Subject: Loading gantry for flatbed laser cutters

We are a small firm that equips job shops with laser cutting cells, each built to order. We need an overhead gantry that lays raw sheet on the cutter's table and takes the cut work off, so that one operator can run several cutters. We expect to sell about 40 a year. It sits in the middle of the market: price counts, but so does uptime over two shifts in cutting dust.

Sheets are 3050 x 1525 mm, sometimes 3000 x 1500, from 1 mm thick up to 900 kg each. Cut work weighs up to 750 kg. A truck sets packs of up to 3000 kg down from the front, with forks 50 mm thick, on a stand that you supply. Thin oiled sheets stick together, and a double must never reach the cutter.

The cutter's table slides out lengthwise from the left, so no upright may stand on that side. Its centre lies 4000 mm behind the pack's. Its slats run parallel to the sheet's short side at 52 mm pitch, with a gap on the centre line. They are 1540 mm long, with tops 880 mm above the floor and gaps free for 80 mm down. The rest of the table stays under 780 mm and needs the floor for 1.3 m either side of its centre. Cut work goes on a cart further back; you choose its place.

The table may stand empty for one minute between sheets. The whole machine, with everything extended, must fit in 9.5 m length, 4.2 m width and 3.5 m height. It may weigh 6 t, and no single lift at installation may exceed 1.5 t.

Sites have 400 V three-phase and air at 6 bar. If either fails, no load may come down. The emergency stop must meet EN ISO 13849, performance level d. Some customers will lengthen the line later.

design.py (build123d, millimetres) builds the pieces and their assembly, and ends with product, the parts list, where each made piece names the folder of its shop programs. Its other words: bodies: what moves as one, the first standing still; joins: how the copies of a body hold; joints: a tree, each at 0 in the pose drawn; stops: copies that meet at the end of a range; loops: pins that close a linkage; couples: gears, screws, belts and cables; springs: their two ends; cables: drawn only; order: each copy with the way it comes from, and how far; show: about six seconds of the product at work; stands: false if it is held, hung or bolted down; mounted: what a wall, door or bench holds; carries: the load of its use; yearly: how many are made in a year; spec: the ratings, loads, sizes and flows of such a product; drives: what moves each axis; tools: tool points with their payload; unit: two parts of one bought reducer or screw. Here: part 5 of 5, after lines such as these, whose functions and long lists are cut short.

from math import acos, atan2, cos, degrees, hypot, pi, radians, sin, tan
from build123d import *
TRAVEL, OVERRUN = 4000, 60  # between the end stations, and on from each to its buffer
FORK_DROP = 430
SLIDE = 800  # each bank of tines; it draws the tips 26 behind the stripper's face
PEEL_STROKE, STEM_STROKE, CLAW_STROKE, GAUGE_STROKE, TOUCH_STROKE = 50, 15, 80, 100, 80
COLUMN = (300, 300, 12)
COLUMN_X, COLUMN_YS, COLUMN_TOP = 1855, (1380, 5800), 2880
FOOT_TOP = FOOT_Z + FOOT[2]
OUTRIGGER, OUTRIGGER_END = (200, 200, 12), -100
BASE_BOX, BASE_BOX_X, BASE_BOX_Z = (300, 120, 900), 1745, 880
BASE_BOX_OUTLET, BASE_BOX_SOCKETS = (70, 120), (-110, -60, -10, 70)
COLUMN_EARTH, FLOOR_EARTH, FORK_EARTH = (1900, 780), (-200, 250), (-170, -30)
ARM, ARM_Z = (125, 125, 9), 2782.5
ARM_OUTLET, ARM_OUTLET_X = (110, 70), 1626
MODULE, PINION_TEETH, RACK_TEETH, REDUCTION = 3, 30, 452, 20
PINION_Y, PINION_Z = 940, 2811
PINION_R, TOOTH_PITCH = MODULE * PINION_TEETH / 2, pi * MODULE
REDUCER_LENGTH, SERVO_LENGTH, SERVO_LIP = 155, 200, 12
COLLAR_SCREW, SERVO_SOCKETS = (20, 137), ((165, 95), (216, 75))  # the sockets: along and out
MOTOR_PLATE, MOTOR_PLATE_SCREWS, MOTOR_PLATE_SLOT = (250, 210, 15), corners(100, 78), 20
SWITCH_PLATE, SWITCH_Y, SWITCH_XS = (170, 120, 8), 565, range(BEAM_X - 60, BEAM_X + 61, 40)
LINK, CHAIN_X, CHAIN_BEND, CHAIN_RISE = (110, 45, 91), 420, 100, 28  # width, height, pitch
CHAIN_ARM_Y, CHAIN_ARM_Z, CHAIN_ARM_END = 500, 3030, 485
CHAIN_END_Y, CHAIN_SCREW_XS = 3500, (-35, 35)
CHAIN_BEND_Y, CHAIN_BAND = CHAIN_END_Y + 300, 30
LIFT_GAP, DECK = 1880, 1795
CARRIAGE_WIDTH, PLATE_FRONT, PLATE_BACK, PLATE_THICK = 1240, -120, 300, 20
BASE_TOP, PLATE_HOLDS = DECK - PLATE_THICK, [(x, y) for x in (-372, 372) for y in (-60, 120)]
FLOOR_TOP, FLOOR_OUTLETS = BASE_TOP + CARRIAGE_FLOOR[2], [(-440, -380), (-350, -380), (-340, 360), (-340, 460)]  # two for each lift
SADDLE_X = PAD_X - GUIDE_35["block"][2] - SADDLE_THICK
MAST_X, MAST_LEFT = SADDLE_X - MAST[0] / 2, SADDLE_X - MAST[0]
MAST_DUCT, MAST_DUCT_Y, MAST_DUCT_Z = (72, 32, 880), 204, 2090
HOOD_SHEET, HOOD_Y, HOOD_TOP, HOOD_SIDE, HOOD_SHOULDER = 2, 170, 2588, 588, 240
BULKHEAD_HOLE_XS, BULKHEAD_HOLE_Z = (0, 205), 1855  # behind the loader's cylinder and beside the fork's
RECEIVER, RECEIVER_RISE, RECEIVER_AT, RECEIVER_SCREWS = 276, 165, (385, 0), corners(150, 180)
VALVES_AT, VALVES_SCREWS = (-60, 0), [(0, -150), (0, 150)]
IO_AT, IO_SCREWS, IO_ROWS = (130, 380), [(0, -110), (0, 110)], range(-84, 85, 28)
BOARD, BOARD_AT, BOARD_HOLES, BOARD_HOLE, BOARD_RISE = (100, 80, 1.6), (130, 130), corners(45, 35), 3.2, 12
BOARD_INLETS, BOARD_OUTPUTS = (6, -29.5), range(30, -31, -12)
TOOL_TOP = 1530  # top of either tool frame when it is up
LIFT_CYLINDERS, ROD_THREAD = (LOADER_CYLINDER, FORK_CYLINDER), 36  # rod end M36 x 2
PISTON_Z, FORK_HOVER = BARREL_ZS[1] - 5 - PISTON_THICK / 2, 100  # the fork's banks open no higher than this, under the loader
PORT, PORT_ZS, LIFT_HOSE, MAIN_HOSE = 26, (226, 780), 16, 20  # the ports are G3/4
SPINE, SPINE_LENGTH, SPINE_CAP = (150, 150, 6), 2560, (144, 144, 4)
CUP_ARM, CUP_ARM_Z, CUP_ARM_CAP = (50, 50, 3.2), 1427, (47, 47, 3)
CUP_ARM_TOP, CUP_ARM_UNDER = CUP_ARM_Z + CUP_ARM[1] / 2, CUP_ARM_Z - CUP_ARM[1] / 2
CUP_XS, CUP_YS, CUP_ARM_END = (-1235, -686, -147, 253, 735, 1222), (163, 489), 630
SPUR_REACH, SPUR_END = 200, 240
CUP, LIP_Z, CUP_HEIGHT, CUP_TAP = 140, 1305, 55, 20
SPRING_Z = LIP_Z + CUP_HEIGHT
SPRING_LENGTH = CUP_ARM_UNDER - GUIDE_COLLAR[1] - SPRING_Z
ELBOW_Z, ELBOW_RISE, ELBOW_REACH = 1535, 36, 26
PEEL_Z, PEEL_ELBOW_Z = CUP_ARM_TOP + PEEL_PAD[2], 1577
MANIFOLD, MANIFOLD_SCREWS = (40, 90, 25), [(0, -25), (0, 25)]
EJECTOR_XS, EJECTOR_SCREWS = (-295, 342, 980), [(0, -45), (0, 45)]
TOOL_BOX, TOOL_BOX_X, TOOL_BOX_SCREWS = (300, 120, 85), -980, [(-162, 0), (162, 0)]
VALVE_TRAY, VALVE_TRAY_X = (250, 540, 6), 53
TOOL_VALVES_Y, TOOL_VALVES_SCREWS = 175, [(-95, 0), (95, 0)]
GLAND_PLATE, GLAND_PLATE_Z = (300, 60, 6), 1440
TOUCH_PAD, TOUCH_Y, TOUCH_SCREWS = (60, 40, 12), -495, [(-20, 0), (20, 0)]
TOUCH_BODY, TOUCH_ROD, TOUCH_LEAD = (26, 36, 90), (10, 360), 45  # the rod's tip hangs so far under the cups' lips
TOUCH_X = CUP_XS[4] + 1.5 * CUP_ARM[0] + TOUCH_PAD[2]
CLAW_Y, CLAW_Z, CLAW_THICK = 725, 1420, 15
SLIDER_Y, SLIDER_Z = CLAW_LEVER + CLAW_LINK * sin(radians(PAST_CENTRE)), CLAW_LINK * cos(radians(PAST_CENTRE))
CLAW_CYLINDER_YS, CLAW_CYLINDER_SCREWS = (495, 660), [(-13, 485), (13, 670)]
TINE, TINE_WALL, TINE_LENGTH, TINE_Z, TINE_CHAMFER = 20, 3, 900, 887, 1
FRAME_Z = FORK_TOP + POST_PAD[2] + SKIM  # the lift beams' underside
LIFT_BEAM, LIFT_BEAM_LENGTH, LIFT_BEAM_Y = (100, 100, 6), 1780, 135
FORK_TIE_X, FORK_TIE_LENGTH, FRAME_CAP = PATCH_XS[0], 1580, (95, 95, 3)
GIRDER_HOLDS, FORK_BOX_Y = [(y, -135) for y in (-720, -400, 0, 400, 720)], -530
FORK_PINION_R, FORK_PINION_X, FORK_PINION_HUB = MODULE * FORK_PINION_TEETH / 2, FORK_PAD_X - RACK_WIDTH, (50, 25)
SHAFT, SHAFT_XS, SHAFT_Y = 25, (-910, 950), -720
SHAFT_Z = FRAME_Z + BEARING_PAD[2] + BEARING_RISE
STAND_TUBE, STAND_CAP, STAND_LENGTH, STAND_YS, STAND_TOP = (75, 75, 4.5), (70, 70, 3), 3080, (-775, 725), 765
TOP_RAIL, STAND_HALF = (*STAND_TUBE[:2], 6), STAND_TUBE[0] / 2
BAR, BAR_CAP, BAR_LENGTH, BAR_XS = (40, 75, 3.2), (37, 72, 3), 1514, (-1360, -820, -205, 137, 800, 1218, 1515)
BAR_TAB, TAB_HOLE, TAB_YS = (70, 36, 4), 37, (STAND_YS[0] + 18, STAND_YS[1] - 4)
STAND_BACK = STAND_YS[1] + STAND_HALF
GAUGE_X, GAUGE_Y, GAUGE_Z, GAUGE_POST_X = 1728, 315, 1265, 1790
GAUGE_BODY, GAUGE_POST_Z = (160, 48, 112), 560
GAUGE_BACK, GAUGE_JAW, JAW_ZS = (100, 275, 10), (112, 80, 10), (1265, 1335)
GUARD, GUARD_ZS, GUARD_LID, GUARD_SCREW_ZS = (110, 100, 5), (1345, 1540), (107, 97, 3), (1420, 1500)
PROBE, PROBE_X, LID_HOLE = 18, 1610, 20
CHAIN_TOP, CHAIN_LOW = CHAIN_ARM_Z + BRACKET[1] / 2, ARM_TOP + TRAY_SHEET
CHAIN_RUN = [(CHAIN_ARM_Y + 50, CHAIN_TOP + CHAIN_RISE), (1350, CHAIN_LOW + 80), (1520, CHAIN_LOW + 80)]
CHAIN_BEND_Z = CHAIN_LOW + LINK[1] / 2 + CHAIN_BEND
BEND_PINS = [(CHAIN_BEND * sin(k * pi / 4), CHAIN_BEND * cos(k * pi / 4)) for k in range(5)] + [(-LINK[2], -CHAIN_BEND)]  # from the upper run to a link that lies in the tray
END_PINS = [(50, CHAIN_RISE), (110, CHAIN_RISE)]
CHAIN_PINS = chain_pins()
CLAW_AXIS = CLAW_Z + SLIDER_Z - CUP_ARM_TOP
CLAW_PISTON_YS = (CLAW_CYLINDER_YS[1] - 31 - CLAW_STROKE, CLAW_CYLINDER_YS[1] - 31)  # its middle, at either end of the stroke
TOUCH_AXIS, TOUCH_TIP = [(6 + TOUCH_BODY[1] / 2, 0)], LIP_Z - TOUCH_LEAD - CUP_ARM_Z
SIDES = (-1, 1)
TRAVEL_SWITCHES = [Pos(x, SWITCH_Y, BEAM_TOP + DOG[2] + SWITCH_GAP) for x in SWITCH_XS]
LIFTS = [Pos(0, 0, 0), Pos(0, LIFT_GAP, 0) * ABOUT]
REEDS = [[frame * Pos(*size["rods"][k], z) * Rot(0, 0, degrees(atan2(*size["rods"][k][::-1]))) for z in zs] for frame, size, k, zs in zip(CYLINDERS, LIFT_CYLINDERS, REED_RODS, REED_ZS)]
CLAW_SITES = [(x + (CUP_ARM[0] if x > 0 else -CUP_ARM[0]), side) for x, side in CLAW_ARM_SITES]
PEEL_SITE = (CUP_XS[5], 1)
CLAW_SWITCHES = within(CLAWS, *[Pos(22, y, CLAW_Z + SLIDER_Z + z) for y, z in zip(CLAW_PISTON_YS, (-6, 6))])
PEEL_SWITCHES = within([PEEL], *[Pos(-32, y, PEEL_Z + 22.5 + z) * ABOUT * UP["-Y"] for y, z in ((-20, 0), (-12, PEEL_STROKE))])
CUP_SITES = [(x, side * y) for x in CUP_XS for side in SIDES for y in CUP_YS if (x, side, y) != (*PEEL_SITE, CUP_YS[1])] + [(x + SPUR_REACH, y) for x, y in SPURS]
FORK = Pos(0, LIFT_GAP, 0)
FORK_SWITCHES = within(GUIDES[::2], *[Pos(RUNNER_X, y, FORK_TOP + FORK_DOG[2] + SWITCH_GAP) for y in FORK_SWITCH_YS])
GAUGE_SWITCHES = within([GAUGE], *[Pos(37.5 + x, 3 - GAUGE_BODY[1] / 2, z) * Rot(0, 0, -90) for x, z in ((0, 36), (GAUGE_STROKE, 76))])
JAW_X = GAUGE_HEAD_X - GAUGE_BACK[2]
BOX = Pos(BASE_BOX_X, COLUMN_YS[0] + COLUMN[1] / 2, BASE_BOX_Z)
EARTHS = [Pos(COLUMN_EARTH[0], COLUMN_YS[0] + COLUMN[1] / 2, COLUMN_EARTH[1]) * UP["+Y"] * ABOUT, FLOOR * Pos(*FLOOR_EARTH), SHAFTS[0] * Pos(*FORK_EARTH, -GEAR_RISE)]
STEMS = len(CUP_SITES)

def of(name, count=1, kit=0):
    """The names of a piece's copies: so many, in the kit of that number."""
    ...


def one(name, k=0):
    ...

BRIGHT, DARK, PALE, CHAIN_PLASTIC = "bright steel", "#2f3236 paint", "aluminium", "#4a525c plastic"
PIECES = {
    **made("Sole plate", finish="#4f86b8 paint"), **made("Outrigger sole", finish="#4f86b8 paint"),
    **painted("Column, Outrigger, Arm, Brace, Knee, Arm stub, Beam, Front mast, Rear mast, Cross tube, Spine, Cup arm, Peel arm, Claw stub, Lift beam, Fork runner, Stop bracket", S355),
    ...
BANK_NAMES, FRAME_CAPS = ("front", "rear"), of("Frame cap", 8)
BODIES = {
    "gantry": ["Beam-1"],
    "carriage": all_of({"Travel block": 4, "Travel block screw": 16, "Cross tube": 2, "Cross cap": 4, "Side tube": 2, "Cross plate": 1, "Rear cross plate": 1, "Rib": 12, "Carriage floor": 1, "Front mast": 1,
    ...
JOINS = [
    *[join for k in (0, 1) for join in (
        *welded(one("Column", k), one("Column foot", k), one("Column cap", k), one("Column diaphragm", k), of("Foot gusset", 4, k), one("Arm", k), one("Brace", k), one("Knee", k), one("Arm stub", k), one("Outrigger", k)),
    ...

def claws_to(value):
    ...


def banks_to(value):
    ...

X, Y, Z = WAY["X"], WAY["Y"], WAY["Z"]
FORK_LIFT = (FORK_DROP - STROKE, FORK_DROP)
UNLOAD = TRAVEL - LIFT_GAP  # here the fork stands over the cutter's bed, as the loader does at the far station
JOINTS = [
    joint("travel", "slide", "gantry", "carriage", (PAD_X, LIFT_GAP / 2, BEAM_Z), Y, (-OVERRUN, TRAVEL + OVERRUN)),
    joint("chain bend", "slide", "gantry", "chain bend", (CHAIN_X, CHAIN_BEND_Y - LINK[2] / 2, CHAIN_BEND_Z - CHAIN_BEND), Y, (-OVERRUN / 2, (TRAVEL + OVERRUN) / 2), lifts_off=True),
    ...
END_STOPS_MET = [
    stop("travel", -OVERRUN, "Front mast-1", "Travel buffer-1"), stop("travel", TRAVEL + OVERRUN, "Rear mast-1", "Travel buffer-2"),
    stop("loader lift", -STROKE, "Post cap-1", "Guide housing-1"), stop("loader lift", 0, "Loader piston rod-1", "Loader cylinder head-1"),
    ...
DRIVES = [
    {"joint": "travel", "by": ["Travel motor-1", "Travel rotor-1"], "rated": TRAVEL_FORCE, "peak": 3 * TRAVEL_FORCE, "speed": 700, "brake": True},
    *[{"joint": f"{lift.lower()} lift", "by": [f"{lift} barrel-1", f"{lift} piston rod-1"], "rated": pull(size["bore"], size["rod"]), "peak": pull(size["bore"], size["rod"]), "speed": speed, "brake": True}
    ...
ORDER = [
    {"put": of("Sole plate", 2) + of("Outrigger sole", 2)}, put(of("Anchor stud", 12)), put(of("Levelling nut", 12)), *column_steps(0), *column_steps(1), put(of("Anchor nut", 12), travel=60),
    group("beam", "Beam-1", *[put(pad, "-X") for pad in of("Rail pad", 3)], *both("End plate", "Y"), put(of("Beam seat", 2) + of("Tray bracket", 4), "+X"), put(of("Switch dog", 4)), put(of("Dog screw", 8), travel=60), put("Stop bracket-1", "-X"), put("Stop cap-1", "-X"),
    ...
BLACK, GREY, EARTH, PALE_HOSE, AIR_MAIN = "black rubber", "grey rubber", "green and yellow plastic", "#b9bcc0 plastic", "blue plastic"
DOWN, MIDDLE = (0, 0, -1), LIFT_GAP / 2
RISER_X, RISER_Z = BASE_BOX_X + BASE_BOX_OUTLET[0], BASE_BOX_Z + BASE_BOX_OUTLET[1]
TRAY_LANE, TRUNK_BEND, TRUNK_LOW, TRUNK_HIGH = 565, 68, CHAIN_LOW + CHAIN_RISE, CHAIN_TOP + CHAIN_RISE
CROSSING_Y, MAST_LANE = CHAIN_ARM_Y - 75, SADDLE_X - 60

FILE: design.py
DUCT_X, FLOOR_LANE, UPPER_LANE = MAST_LEFT - MAST_DUCT[1] / 2, DECK + 55, DECK + 80
OUTLETS = [(x, MIDDLE + y) for x, y in FLOOR_OUTLETS]
BOARD_Z, BOARD_EDGES = FLOOR_TOP + BOARD_RISE + 6, [MIDDLE + BOARD_AT[1] + side * BOARD[1] / 2 for side in SIDES]
RECEIVER_X, RECEIVER_Z, VALVES_SIDE = RECEIVER_AT[0], FLOOR_TOP + RECEIVER_RISE, VALVES_AT[0] + 35
SPINE_LANE, SPINE_UNDER = SPINE[0] / 2 + 7, TOOL_TOP - SPINE[1]
BOX_TOP, FORK_BOX_SIDE = FRAME_Z + TOOL_BOX[2], TOOL_BOX[1] / 2 - 4


def station(body, point, way):
    return [[body, list(point), list(Vector(way).normalized())]]


def laid(body, radius, corners, aside=(0, 0, 0), frame=Location()):
    """Points and headings along straights and bends; aside is the line's place in its bundle."""
    points, aside = [(frame * Pos(*corner)).position for corner in corners], Vector(aside)
    ways = [(b - a).normalized() for a, b in zip(points, points[1:])]
    stations = station(body, points[0] + aside, ways[0])
    for corner, into, out in zip(points[1:], ways, ways[1:]):
        angle = into.get_angle(out)
        reach = radius * tan(radians(angle) / 2)
        stations += station(body, corner - into * reach + aside, into)
        aside = aside.rotate(Axis((0, 0, 0), into.cross(out)), angle)
        stations += station(body, corner + out * reach + aside, out)
    return stations + station(body, points[-1] + aside, ways[-1])


def line(d, finish, *stretches):
    return {"d": d, "finish": finish, "through": [point for stretch in stretches for point in stretch]}


def bent(d, body, corners, frame=Location()):
    """Laid at a little over three diameters' radius."""
    return laid(body, 3.2 * d, corners, frame=frame)


def lead(d, finish, body, corners, frame=Location()):
    return line(d, finish, bent(d, body, corners, frame))


def through_the_chain(wide, high):
    """From the energy chain's fixed end, round its bend and along its upper run."""
    stations = []
    for body, (y0, z0), pins in (("chain bend", (CHAIN_BEND_Y, CHAIN_BEND_Z), BEND_PINS), ("carriage", (CHAIN_ARM_Y, CHAIN_TOP), CHAIN_PINS)):
        points = [Vector(CHAIN_X - wide, y0 + y, z0 + z) for y, z in reversed(pins)]
        for a, b in zip(points, points[1:]):
            stations += station(body, (a + b) / 2 + (b - a).normalized().cross(Vector(X)) * high, b - a)
    return stations


def chain_runs(side):
    x, (y, z), gap = CHAIN_X + side * (LINK[0] - CHAIN_BAND) / 2, CHAIN_RUN[-1], LINK[1] / 2
    upper = station("carriage", (x, y + gap, z), Y), station("chain bend", (x, CHAIN_BEND_Y - gap, CHAIN_BEND_Z + CHAIN_BEND), Y)
    lower = station("gantry", (x, CHAIN_END_Y + END_PINS[1][0] + gap, TRUNK_LOW), Y), station("chain bend", (x, CHAIN_BEND_Y - LINK[2] - gap, CHAIN_BEND_Z - CHAIN_BEND), Y)
    return [line(CHAIN_BAND, CHAIN_PLASTIC, *run) for run in (upper, lower)]


def trunk(wide, high, *corners):
    """From the base box up the column, along arm and tray, through the energy chain and over the beam."""
    y, plug_y = COLUMN_YS[0], COLUMN_YS[0] + COLUMN[1] / 2 + TRUNK_BEND + 2
    stations = laid("gantry", TRUNK_BEND, [
        (RISER_X, plug_y, BASE_BOX_Z + 2), (RISER_X, plug_y, RISER_Z), (RISER_X, y, RISER_Z), (RISER_X, y, ARM_Z), (ARM_OUTLET_X + 62, y, ARM_Z), (ARM_OUTLET_X - 36, y, TRUNK_LOW),
        (TRAY_LANE, y, TRUNK_LOW), (TRAY_LANE, CHAIN_END_Y - 450, TRUNK_LOW), (CHAIN_X, CHAIN_END_Y - 150, TRUNK_LOW), (CHAIN_X, CHAIN_END_Y + 80, TRUNK_LOW)], (high, wide, 0))
    return stations + through_the_chain(wide, high) + laid("carriage", TRUNK_BEND, [(CHAIN_X, CHAIN_ARM_Y, TRUNK_HIGH), (CHAIN_X, CROSSING_Y, TRUNK_HIGH), *corners], (-wide, 0, high))


def to_servo(d, finish, wide, high, socket):
    x, y = SADDLE_X - MOTOR_PLATE[2] - REDUCER_LENGTH - socket[0], CROSSING_Y + 60
    return line(d, finish, trunk(wide, high, (0, CROSSING_Y, TRUNK_HIGH)),
                laid("carriage", TRUNK_BEND, [(MAST_X, y, TRUNK_HIGH), (x, y, TRUNK_HIGH), (x, PINION_Y, TRUNK_HIGH), (x, PINION_Y, PINION_Z + socket[1])]))


def down_the_mast(d, finish, wide, high, corners, *onward):
    foot = [(MAST_LANE, CROSSING_Y, TRUNK_HIGH), (MAST_LANE, MAST_DUCT_Y, TRUNK_HIGH), (DUCT_X, MAST_DUCT_Y, TRUNK_HIGH),
            (DUCT_X, MAST_DUCT_Y, FLOOR_LANE), (DUCT_X, MAST_DUCT_Y + 110, FLOOR_LANE)]
    return line(d, finish, trunk(wide, high, *foot), bent(d, "carriage", corners), *onward)


def io_socket(k):
    """The last corners into one of the remote block's fourteen sockets."""
    x, y = IO_AT[0] + (16 if k % 2 else -16), MIDDLE + IO_AT[1] + IO_ROWS[k // 2]
    return [(x, y, FLOOR_TOP + 110), (x, y, FLOOR_TOP + 48)]


def valve_top(k, x):
    """The last corners into one of the manifold's four stations: a valve at each end, two take-offs between."""
    y = MIDDLE + VALVES_AT[1] + (k - 1.5) * 66
    return [(VALVES_AT[0] + x, y, FLOOR_TOP + 150), (VALVES_AT[0] + x, y, FLOOR_TOP + 72)]


def floor_outlet(k):
    """The last corners out through the side cover and down through a gland in the floor."""
    x, y = OUTLETS[k]
    return [(MAST_X, y - 30 * (k == 0), UPPER_LANE), (x, y, UPPER_LANE), (x, y, BASE_TOP - 6)]


def coil(d, k, tool, end_z):
    """A coiled length from a gland in the floor down to one on a tool. Its 4 3/4 turns are 95 diameters long, and so outlast the lift's stroke."""
    (x, y), r, quarters = OUTLETS[k], 3.2 * d, 19
    top, bottom = BASE_TOP - 7 - r, end_z + r
    stations = []
    for n in range(quarters + 1):
        body, z = ("carriage", top - n * d / 4) if n <= quarters // 2 else (tool, bottom + (quarters - n) * d / 4)
        a = n * pi / 2
        stations += station(body, (x + r - r * cos(a), y + r + r * sin(a), z), (sin(a), cos(a), 0))
    return stations + station(tool, (x, y, end_z), DOWN)


def to_the_loader(d, finish, k, start, corners):
    """Through a coil and the gland plate, and on under it."""
    (x, y), top, under = OUTLETS[k], GLAND_PLATE_Z + GLAND_PLATE[2] + 30, GLAND_PLATE_Z - 45
    return line(d, finish, bent(d, "carriage", [*start, *floor_outlet(k)]), coil(d, k, "loader", top), bent(d, "loader", [(x, y, top - 10), (x, y, under), (x, y - 90, under), *corners]))


def lift_lines(k):
    """Two hoses, the lock's air and coil, and the reed switches; all pass the bulkhead's grommet."""
    size, sign = LIFT_CYLINDERS[k], (1, -1)[k]
    face, hole, behind = -size["end"] / 2, sign * BULKHEAD_HOLE_XS[k], HOOD_Y - (40, 60)[k]
    port_y, lock_y, lock_z = face - 36, face - 26, DECK + 86
    terminal = (BOARD_AT[0] + BOARD_OUTPUTS[k], BOARD_EDGES[0], BOARD_Z)
    board_side = [(220, BOARD_EDGES[1] + 100, FLOOR_LANE), (220, BOARD_EDGES[0] - 70, FLOOR_LANE)] if k else []

    def inward(d, finish, x, z, outer, inner, arc=()):
        x, z = x + hole, z + BULKHEAD_HOLE_Z
        points = outer(z)
        outside = bent(d, "carriage", [*points, (x, points[-1][1], z), (x, PLATE_BACK + 60, z)], LIFTS[k])
        inside = [(sign * x, MIDDLE - sign * (MIDDLE - PLATE_BACK - y), z) for y in (80, 140)]
        return line(d, finish, arc, outside, bent(d, "carriage", inside + inner))

    def hose(z, valve_x, radius, port, crown):
        radius, end = radius * (1, 0.5)[k], hole - (150, 75)[k]
        arc = laid("carriage", radius, [port, crown, (crown[0], behind, BULKHEAD_HOLE_Z + z), (end, behind, BULKHEAD_HOLE_Z + z)], frame=LIFTS[k])
        return inward(LIFT_HOSE, BLACK, -8, z, lambda z: [(end + 10, behind, z)], valve_top(3 * k, valve_x), arc)

    def reed(j, socket):
        start, out = (tuple((LIFTS[k].inverse() * REEDS[k][j] * Pos(-13, y, 0)).position) for y in (-12, -45))
        lane = sign * (size["end"] / 2 + 22 + 5 * j)
        return inward(4, PALE_HOSE, 12, 6 * j - 5, lambda z: [start, out, (lane, out[1], out[2] - 40), (lane, out[1], z), (lane, behind, z)], io_socket(socket))

    high, low, round_back = DECK + PORT_ZS[1] - 189, DECK + PORT_ZS[0], (behind, size["end"] / 2 + 8)[k]
    return [hose(9, 25, 230, (-40, port_y, high), (-400, port_y, high)), hose(-9, -25, 110, (-48, port_y, low), (-400, port_y, low - 120)),
            inward(8, BLACK, 4, 16, lambda z: [(-62, lock_y, lock_z), (-300, lock_y, lock_z), (-300, behind, z)], valve_top(1, 25 * sign)),
            inward(5, GREY, 10, -12, lambda z: [(75, lock_y, lock_z), (35 - face, lock_y, lock_z), (35 - face, round_back, z)], [*board_side, (terminal[0], terminal[1] - 70, BOARD_Z), terminal]),
            *[reed(j, socket) for j, socket in enumerate(((0, 1), (2, 3, 13))[k])]]

def travel_switch_lead(k):
    """Over the saddle, and down between the masts."""
    (x, y, _), socket = io_socket(6 + k)
    plug, lane, over, low = (TRAVEL_SWITCHES[k] * Pos(0, 0, 82)).position, SWITCH_Y + 7 * k, TRUNK_HIGH + 7 * k, FLOOR_TOP + 220
    return lead(5, GREY, "carriage", [tuple(plug), (plug.X, SWITCH_Y, over), (MAST_X, lane, over), (MAST_X, lane, low), (x, y, low), socket])


def board_inlet(k, along):
    x, y = BOARD_AT[0] + along, BOARD_EDGES[1]
    return lead(6, GREY, "carriage", [*reversed(io_socket(k)), (x, y + 45, FLOOR_TOP + 110), (x, y + 45, BOARD_Z), (x, y, BOARD_Z)])


def coil_lead(k):
    x, y = BOARD_AT[0] + BOARD_OUTPUTS[2 + k], MIDDLE + 30 + 12 * k
    return lead(4, GREY, "carriage", [(x, BOARD_EDGES[0], BOARD_Z), (x, y, BOARD_Z), (VALVES_SIDE, y, BOARD_Z)])


def earth_tail(k):
    """The last corners into an earth lug."""
    return [tuple((EARTHS[k] * Pos(0, y, 3)).position) for y in (60, 20)]


def cup_hose(k, x, y):
    """From a cup's elbow along its arm to the manifold on the spine."""
    body, elbow_z = (f"stem {k + 1}", ELBOW_Z) if k < STEMS else ("peel cup", PEEL_ELBOW_Z)
    side, port_z = (1 if y > 0 else -1), TOOL_TOP + 13
    inward = (0, -side, 0)
    start = station(body, (x, y - side * ELBOW_REACH, elbow_z + ELBOW_RISE), inward)
    if x not in CUP_XS:
        port = x - SPUR_REACH + MANIFOLD[0] / 2
        last = station("loader", (port + 50, 50, port_z), inward) if abs(y) > CUP_YS[0] else []
        return line(8, PALE_HOSE, start, last, station("loader", (port, 0, port_z), (-1, 0, 0)))
    if abs(y) == CUP_YS[0]:
        return line(8, PALE_HOSE, start, station("loader", (x - 12, side * MANIFOLD[1] / 2, port_z), inward))
    return line(8, PALE_HOSE, start, station("loader", (x + 24, side * CUP_YS[0], port_z), inward), station("loader", (x + 12, side * MANIFOLD[1] / 2, port_z), inward))


def vacuum_hose(k):
    """Each ejector serves two manifolds that lie half a sheet apart, so that any two ejectors hold it level."""
    x, port, y, z = CUP_XS[k], EJECTOR_XS[k % 3] + (34 if k > 2 else -34), -SPINE_LANE - 20, TOOL_TOP + 38
    over = TOOL_TOP + 105
    lane = y - 11 * (k % 3)
    return lead(10, BLACK, "loader", [(port, -28, z), (port, lane, z), (port, lane, over), (x, lane, over), (x, 0, over), (x, 0, TOOL_TOP + MANIFOLD[2])])


def tool_hose(k, corners):
    """From an outlet of the loader's valves into the lane behind the spine; corners takes that lane's y and z."""
    x, y = VALVE_TRAY_X - 70 + 11 * k, TOOL_VALVES_Y + (40 if k % 2 else -10)
    lane, z = SPINE_LANE + 7 * (k % 4), TOOL_TOP + 4 - 7 * (k // 4)
    return lead(6, BLACK, "loader", [(x, y, SPINE_UNDER + 72), (x, y, z), (x, lane, z), *corners(lane, z)])


def claw_hose(k):
    (x, side), front = CLAW_SITES[k // 2], k % 2
    y, top = side * (CLAW_CYLINDER_YS[front] + (-15 if front else 15)), CLAW_Z + SLIDER_Z + CLAW_AXIS + 14
    aside, over = x + 10 * front, TOOL_TOP + 20
    return tool_hose(k, lambda lane, z: [(aside - (90 if x > 0 else -90), lane, z), (aside, lane, over), (x, y, over), (x, y, top)])


def peel_hose(k):
    x, port_z = PEEL_SITE[0] - 70, PEEL_Z + 20 + 60 * k
    return tool_hose(8 + k, lambda lane, z: [(x, lane, z), (x, CUP_YS[1], port_z), (PEEL_SITE[0] - 32, CUP_YS[1], port_z)])


def ejector_hose(k):
    x, port_z = EJECTOR_XS[k] + 32, TOOL_TOP + 40
    return tool_hose(10 + k, lambda lane, z: [(x, lane, z), (x, lane, port_z + 10), (x, 28, port_z)])


def tool_lead(k, *corners):
    """From the terminal box along the front of the spine."""
    x, z, plug_z = TOOL_BOX_X + 120 - 20 * k, TOOL_TOP - 22 - 12 * k, TOOL_TOP + 15
    return lead(5, PALE_HOSE, "loader", [(x, 4 - TOOL_BOX[1] / 2, plug_z), (x, -SPINE_LANE, plug_z), (x, -SPINE_LANE, z), (corners[0][0], -SPINE_LANE, z), *corners])


def sensor_lead(k, side, *corners, d=3):
    """From a switch on the loader along its arm, and along the spine to the terminal box."""
    lane, z, x, plug_z = side * (SPINE[0] / 2 + 4 + 3.5 * (k % 6)), CUP_ARM_TOP + 5, TOOL_BOX_X - 130 + 10 * k, TOOL_TOP + 15
    last_x, last_y, _ = corners[-1]
    return lead(d, GREY, "loader", [*corners, (last_x, last_y - side * 30, z), (last_x, lane, z), (x, lane, z), (x, lane, plug_z), (x, side * (TOOL_BOX[1] / 2 - 4), plug_z)])


def claw_switch_lead(k):
    tail = [tuple((CLAW_SWITCHES[k] * Pos(*point)).position) for point in ((2, -11, 0), (2, CLAW_CYLINDER_YS[0] - 25 - CLAW_PISTON_YS[k % 2], 0), (-12 - 5 * (k % 2), CLAW_CYLINDER_YS[0] - 55 - CLAW_PISTON_YS[k % 2], 0))]
    return sensor_lead(k, CLAW_SITES[k // 2][1], *tail)


def peel_switch_lead(k):
    x, y, z = (PEEL_SWITCHES[k] * Pos(2, 11, 0)).position
    return sensor_lead(8 + k, 1, (x, y, z), (x, y, z + 16), (x - 5 * k, y - 40, z + 16), (x - 5 * k, y - 70, CUP_ARM_TOP + 30))


def on_the_fork(d, finish, *corners):
    return lead(d, finish, "fork", corners, FORK)


def fork_switch_lead(k):
    """To the fork's box; the rear bank's pass behind and under the lift beams."""
    x, y, z = (FORK.inverse() * FORK_SWITCHES[k] * Pos(0, 0, 82)).position
    over, box_x, plug = z + 20, -FORK_TIE_X - FORK_BOX_SIDE, (FORK_BOX_Y + 30 * k, FRAME_Z + 15)
    lane_x, lane_y, under = box_x - 14 - 6 * (k % 2), LIFT_BEAM_Y + LIFT_BEAM[0] / 2 + 12 + 6 * (k % 2), FRAME_Z - 30
    if k < 2:
        return on_the_fork(5, GREY, (x, y, z), (x, y, over), (box_x - 120, plug[0], over), (box_x - 60, *plug), (box_x, *plug))
    return on_the_fork(5, GREY, (x, y, z), (x, y, over), (x - 8 * (k % 2), lane_y, over), (x, lane_y, FRAME_Z + 20), (lane_x - 8, lane_y, FRAME_Z + 20), (lane_x - 8, lane_y, under),
                       (lane_x - 8, plug[0], under), (lane_x - 8, *plug), (box_x, *plug))


def gearmotor_lead(k):
    """From the fork's box; the rear motor's passes under the lift beams."""
    box_x, z, plug_z, plug_y = FORK_BOX_SIDE - FORK_TIE_X + 4, FRAME_Z + 50, SHAFT_Z + 65, SHAFT_Y + 190
    if k == 0:
        return on_the_fork(10, BLACK, (box_x, plug_y, z), (box_x + 35, plug_y, z), (-150, plug_y, plug_z), (-115, plug_y, plug_z))
    y, under = FORK_BOX_Y + 110, FRAME_Z - 50
    return on_the_fork(10, BLACK, (box_x, y, z), (-190, y, z), (-190, y, under), (190, y, under), (190, -plug_y, under), (190, -plug_y, plug_z), (115, -plug_y, plug_z))


def gauge_line(k, d, finish, start):
    """Down the gauge's post, along the stand and up to the base box."""
    x, y, socket = GAUGE_POST_X + STAND_HALF + 6 + 7 * (k % 2), GAUGE_Y + 52 + 7 * (k // 2), BASE_BOX_X + BASE_BOX_SOCKETS[0] + 5.5 * k - 14
    inner, back, sag, low = STAND_LENGTH / 2 + 12 + 7 * k, COLUMN_YS[0] + COLUMN[1] / 2 + BASE_BOX[1] / 2, GAUGE_POST_Z - 12 - 7 * k, FOOT_TOP + OUTRIGGER[1] + 5
    return line(d, finish, start, laid("gantry", 100, [(x, y, GAUGE_Z + 90), (x, y, sag), (inner, y, sag), (inner, STAND_BACK, low), (inner, back, low), (socket, back, sag), (socket, back, BASE_BOX_Z - 35)]))


def probe_loop(dx):
    return [*station("gauge head", (PROBE_X + dx, GAUGE_Y, JAW_ZS[1] + GAUGE_JAW[2] + 122), Z), *station("gauge head", (JAW_X - GUARD[0] / 2 + dx, GAUGE_Y, GUARD_ZS[1]), Z),
            *station("gantry", (GAUGE_POST_X, GAUGE_Y + 10, 1730 - dx), X), *station("gantry", (1905 - dx, GAUGE_Y + 25, 1590), DOWN)]


def gauge_switch_tail(k):
    x, y, z = (GAUGE_SWITCHES[k] * Pos(2, 11, 0)).position
    bundle, tie = GAUGE_X + GAUGE_BODY[0] - 8 + 4 * k, GAUGE_Z + 140
    return bent(3, "gantry", [(x, y, z), (x + 8, y, z), (bundle, y - 8, z), (bundle, y - 8, tie), (bundle, GAUGE_Y + 66, tie), (bundle - 12, GAUGE_Y + 66, tie - 25)])


def gauge_port(along):
    face, z, tie = GAUGE_Y - GAUGE_BODY[1] / 2, GAUGE_Z + 25, GAUGE_Z + 155
    x, bundle = GAUGE_X + along, GAUGE_POST_X + STAND_HALF + 4
    return bent(6, "gantry", [(x, face, z), (x, face - 22, z), (bundle, face - 22, tie), (bundle, GAUGE_Y + 58, tie), (bundle, GAUGE_Y + 58, tie - 30)])


CABLES = [
    to_servo(12, "orange rubber", -17, -5.5, SERVO_SOCKETS[0]),  # W1
    to_servo(8, GREY, -15, 6, SERVO_SOCKETS[1]),  # W2
    down_the_mast(12, BLACK, 16, -5.5, [(DUCT_X - 30, 480, UPPER_LANE + 30), (DUCT_X - 30, MIDDLE, UPPER_LANE + 30), (DUCT_X - 30, OUTLETS[2][1] - 110, UPPER_LANE), *floor_outlet(2)[1:]],  # W3
                  coil(12, 2, "fork", BOX_TOP)),
    line(8, BLACK, bent(8, "carriage", [*reversed(io_socket(10)), (-100, io_socket(10)[0][1], UPPER_LANE), *floor_outlet(3)]), coil(8, 3, "fork", BOX_TOP)),  # W8
    *map(gearmotor_lead, range(2)), *map(fork_switch_lead, range(4)), *chain_runs(-1), *chain_runs(1),
    down_the_mast(10, GREY, 15.5, 6.5, [(DUCT_X - 10, 400, FLOOR_LANE), (DUCT_X - 10, 500, FLOOR_LANE), (40, 500, UPPER_LANE), (40, *io_socket(4)[0][1:]), *io_socket(4)]),  # W4
    *map(board_inlet, (5, 12), BOARD_INLETS),  # W5, W6
    *map(coil_lead, range(4)),
    to_the_loader(8, BLACK, 0, [*reversed(io_socket(11)), (-160, io_socket(11)[0][1], UPPER_LANE)],  # W7
                  [(-380, 300, TOOL_TOP - 20), (-620, 200, TOOL_TOP + 60), (-620, 110, TOOL_TOP + 60), (TOOL_BOX_X + 100, 110, TOOL_TOP + 60), (TOOL_BOX_X + 100, TOOL_BOX[1] / 2, TOOL_TOP + 60)]),
    down_the_mast(MAIN_HOSE, AIR_MAIN, 0, 0, [(DUCT_X, 360, FLOOR_LANE), (DUCT_X, 450, FLOOR_LANE), (RECEIVER_X, 450, RECEIVER_Z), (RECEIVER_X, MIDDLE - 300, RECEIVER_Z)]),  # H1
    lead(MAIN_HOSE, AIR_MAIN, "carriage", [(RECEIVER_X, MIDDLE + 300, RECEIVER_Z), (RECEIVER_X, MIDDLE + 370, RECEIVER_Z), (230, MIDDLE + 370, RECEIVER_Z), (230, MIDDLE + 150, RECEIVER_Z),  # H2
                                    (230, MIDDLE, FLOOR_TOP + 16), (VALVES_SIDE, MIDDLE, FLOOR_TOP + 16)]),
    to_the_loader(10, BLACK, 1, reversed(valve_top(2, 0)),  # H3
                  [(-300, 300, TOOL_TOP - 60), (-60, 300, TOOL_TOP - 60), (VALVE_TRAY_X, 300, SPINE_UNDER + 16), (VALVE_TRAY_X, TOOL_VALVES_Y + 35, SPINE_UNDER + 16)]),
    lead(5, EARTH, "gantry", [(RISER_X, COLUMN_YS[0] + 210, BASE_BOX_Z - 35), (RISER_X, COLUMN_YS[0] + 210, BASE_BOX_Z - 60), (COLUMN_EARTH[0], COLUMN_YS[0] + 190, BASE_BOX_Z - 50), *earth_tail(0)]),
    down_the_mast(5, EARTH, -9, 10.5, [(DUCT_X + 8, 400, FLOOR_LANE), (DUCT_X + 8, 560, FLOOR_LANE), (-230, 560, FLOOR_LANE), (-230, MIDDLE + 340, FLOOR_TOP + 20), (FLOOR_EARTH[0], MIDDLE + 350, FLOOR_TOP + 3), earth_tail(1)[1]]),
    lead(5, EARTH, "fork", [(FORK_BOX_SIDE - FORK_TIE_X, LIFT_GAP + FORK_BOX_Y - 110, FRAME_Z + 15), (earth_tail(2)[0][0], LIFT_GAP + FORK_BOX_Y - 110, FRAME_Z + 15), *earth_tail(2)]),
    *lift_lines(0), *lift_lines(1), *map(travel_switch_lead, range(4)),
    *[cup_hose(k, x, y) for k, (x, y) in enumerate([*CUP_SITES, (PEEL_SITE[0], CUP_YS[1])])],
    *map(vacuum_hose, range(len(CUP_XS))), *map(claw_hose, range(8)), *map(peel_hose, range(2)), *map(ejector_hose, range(len(EJECTOR_XS))),
    *[tool_lead(k, (x, -SPINE_LANE, TOOL_TOP + 24), (x, -28, TOOL_TOP + 24)) for k, x in enumerate(EJECTOR_XS)],
    tool_lead(3, (-100, -SPINE_LANE, SPINE_UNDER - 8), (-100, TOOL_VALVES_Y + 26, SPINE_UNDER - 8), (-100, TOOL_VALVES_Y + 26, SPINE_UNDER + 30), (VALVE_TRAY_X - 78, TOOL_VALVES_Y + 26, SPINE_UNDER + 25)),
    *map(claw_switch_lead, range(8)), *map(peel_switch_lead, range(2)),
    sensor_lead(10, -1, *[(TOUCH_X + x, TOUCH_Y + y, CUP_ARM_Z + 35) for x, y in ((TOUCH_AXIS[0][0], TOUCH_BODY[0] / 2), (TOUCH_AXIS[0][0], 80), (-30, 130))], d=4),
    *[gauge_line(4 + k, 3, GREY, gauge_switch_tail(k)) for k in range(2)],
    gauge_line(0, 5, GREY, probe_loop(-3)), gauge_line(1, 4, BLACK, probe_loop(3)), gauge_line(2, 6, BLACK, gauge_port(10)), gauge_line(3, 6, BLACK, gauge_port(143)),
    lead(5, "yellow rubber", "gantry", [(0, BASE_BOX[1] - 40, BASE_BOX[2] / 2), (0, 50, BASE_BOX[2] / 2), (BASE_BOX_SOCKETS[2], BASE_BOX[1] / 2, 2)], BOX),
]


PICK = STAND_TOP + BAR_TAB[2] + BAR[1] + 1 - LIP_Z  # the cups on a last sheet of 1 mm
BED_Z = 880  # the cutter's slats; the lowered tines pass between them, 23 under the sheet
LAY = BED_Z + 1 - LIP_Z

product = {
    "name": "Sheet metal loading gantry",
    "yearly": 40,
    "pieces": PIECES,
    "bodies": BODIES,
    "joins": JOINS,
    "joints": JOINTS,
    "stops": END_STOPS_MET,
    "loops": [{"between": [f"claw links {k + 1}", f"claw rod {k + 1}"], "at": [x, side * (CLAW_Y + SLIDER_Y), CLAW_Z + SLIDER_Z], "axis": [1, 0, 0]} for k, (x, side) in enumerate(CLAW_SITES)],
    "couples": [
        {"follows": "pinion", "drive": "travel", "ratio": degrees(1 / PINION_R), "between": ["Pinion-1", "Rack-1"], "unit": True},
        {"follows": "travel rotor", "drive": "pinion", "ratio": REDUCTION, "between": ["Reducer input-1", "Reducer output-1"], "unit": True},
        *[{"follows": f"{bank} shaft", "drive": f"{bank} slide", "ratio": degrees(1 / FORK_PINION_R), "between": [one("Fork pinion", 2 * k), one("Fork rack", 2 * k)], "unit": True}
          for k, bank in enumerate(BANK_NAMES)],
        {"follows": "chain bend", "drive": "travel", "ratio": 0.5, "cable": True},
    ],
    "springs": [{"copy": one("Cup spring", k), "from": ["loader", [x, y, SPRING_Z + SPRING_LENGTH]], "to": [f"stem {k + 1}", [x, y, SPRING_Z]]} for k, (x, y) in enumerate(CUP_SITES)],
    "drives": DRIVES,
    "tools": [{"on": "Spine-1", "at": [0, 0, LIP_Z], "payload_kg": 900}, {"on": "Root bar-1", "at": [0, LIFT_GAP, TINE_Z + TINE / 2], "payload_kg": 750}],
    # Supply, from the cabinet to the base box: 400 V three-phase 16 A, 24 V 10 A for logic, a second 24 V 4 A through the safety relay, each behind its breaker; filtered air at 0.6 MPa.
    # Travel motor: servo amplifier 400 V, 4.6 A rated and 14 A peak, by W1 (4 x 2.5 mm2); its 24 V 1 A brake from the amplifier's brake output, by W1's extra pair; its encoder by W2.
    # Fork gearmotors: an inverter each, 400 V, 2 A rated and 4 A peak, and a brake relay each, by W3 (12 x 1.5 mm2) to the fork's box and on by a lead to either motor.
    # Remote I/O on the carriage: both 24 V rails and the bus by W4. Its inputs take the five reed switches and four travel switches, each by a plugged lead of its own.
    # Travel: a carriage that passes a slow-down switch at over 0.5 m/s is stopped within 100 mm, short of the station; from a limit switch there are 50 mm more to the buffer.
    # Fork: 24 V and the bus by W8 to its box, which reads two switches for each bank. The banks move together, and creep over their last 60 mm.
    # Valve board: six signals by W5 and the switched 24 V by W6; it drives the four coils of the lift valves and both rod locks' valves, each by a lead of its own, 0.2 A at most.
    # Earth: a 6 mm2 wire from the base box to the column, and through the energy chain to the carriage; W3's earth core goes on from the fork's box to its frame; each motor has the earth core of its own cable too.
    # Loader: 24 V and the bus by W7 to its terminal box, which drives the three ejectors and the tool valves and reads the vacuum switches, the touch rod and both switches of each claw and of the peel cylinder.
    # The touch rod meets the stack 45 mm before the cups, slows the descent and ends it; it stays pushed up while a sheet hangs there. No vacuum builds until every open cup is covered, so the vacuum switches prove the grip.
    # Interlocks: the loader goes down only with its claws open and the gauge back; the carriage travels only with both lifts raised and the claws shut;
    # the banks open only with the fork at or under its middle reed switch, the loader up, and the carriage away from the stand.
    # Air: H1 to the receiver, H2 on to the lift valves, whose take-offs feed both rod locks and, by H3, the tool valves, which feed ejectors, claws and peel cylinder. The gauge's probe lead, two switch leads and three hoses end at the base box; its valves are in the cabinet.
    # The cabinet, the fence round the cell and its gate switches belong to the site, and are left out.
    # Stop button and gate switches: two channels to the safety relay, which takes the torque off all motors and drops the switched 24 V, so that brakes and rod locks close.
    # The ejectors are on without power, and top up the vacuum by themselves; if the air fails too, the receiver's 90 Nl above 0.3 MPa make good a leak of 5 Nl/min for some 20 minutes.
    # The claws' valves are sprung to shut them, and open them only while driven; a pressure switch in the cabinet has them shut when the air fails.
    "cables": CABLES,
    "order": ORDER,
    "show": [
        {"move": {**claws_to(CLAW_STROKE), "fork lift": FORK_DROP}, "seconds": 0.5},
        {"move": {"loader lift": PICK + TOUCH_LEAD}, "seconds": 0.6},
        {"move": {"loader lift": PICK, "touch": TOUCH_LEAD}, "seconds": 0.2},
        {"move": {"peel": PEEL_STROKE}, "seconds": 0.2},
        {"move": {"loader lift": 0, "peel": 0}, "seconds": 0.6},
        {"move": {**claws_to(0), "gauge": GAUGE_STROKE}, "seconds": 0.4},
        {"move": {"gauge": 0}, "seconds": 0.2},
        {"move": {"travel": UNLOAD}, "seconds": 0.9},
        {"move": {"fork lift": FORK_HOVER}, "seconds": 0.4},
        {"move": banks_to(SLIDE), "seconds": 0.6},
        {"move": {"fork lift": FORK_LIFT[0]}, "seconds": 0.3},
        {"move": banks_to(0), "seconds": 0.6},
        {"move": {"fork lift": FORK_DROP}, "seconds": 0.5},
        {"move": {"travel": TRAVEL}, "seconds": 0.8},
        {"move": claws_to(CLAW_STROKE), "seconds": 0.2},
        {"move": {"loader lift": LAY}, "seconds": 0.5},
        {"move": {"loader lift": 0, "touch": 0, "fork lift": 0}, "seconds": 0.5},
        {"move": banks_to(SLIDE), "seconds": 0.6},
    ],
    "stands": False,
    "mounted": of("Sole plate", 2) + of("Outrigger sole", 2) + of("Stand foot", 6),  # the floor anchors in their holes are left out
    "carries": [{"on": of("Support bar", len(BAR_XS)), "newtons": 29400}],
    "spec": {"grams": 5000000,
             "flows": [{"of": "air", "bar": 0.6, "in": [*CUP_SITES[0], LIP_Z + 15], "out": [CUP_SITES[0][0], CUP_SITES[0][1] + ELBOW_REACH - 2, ELBOW_Z + ELBOW_RISE], "bore": 6}]},  # 0.6 bar of vacuum, not of pressure
}
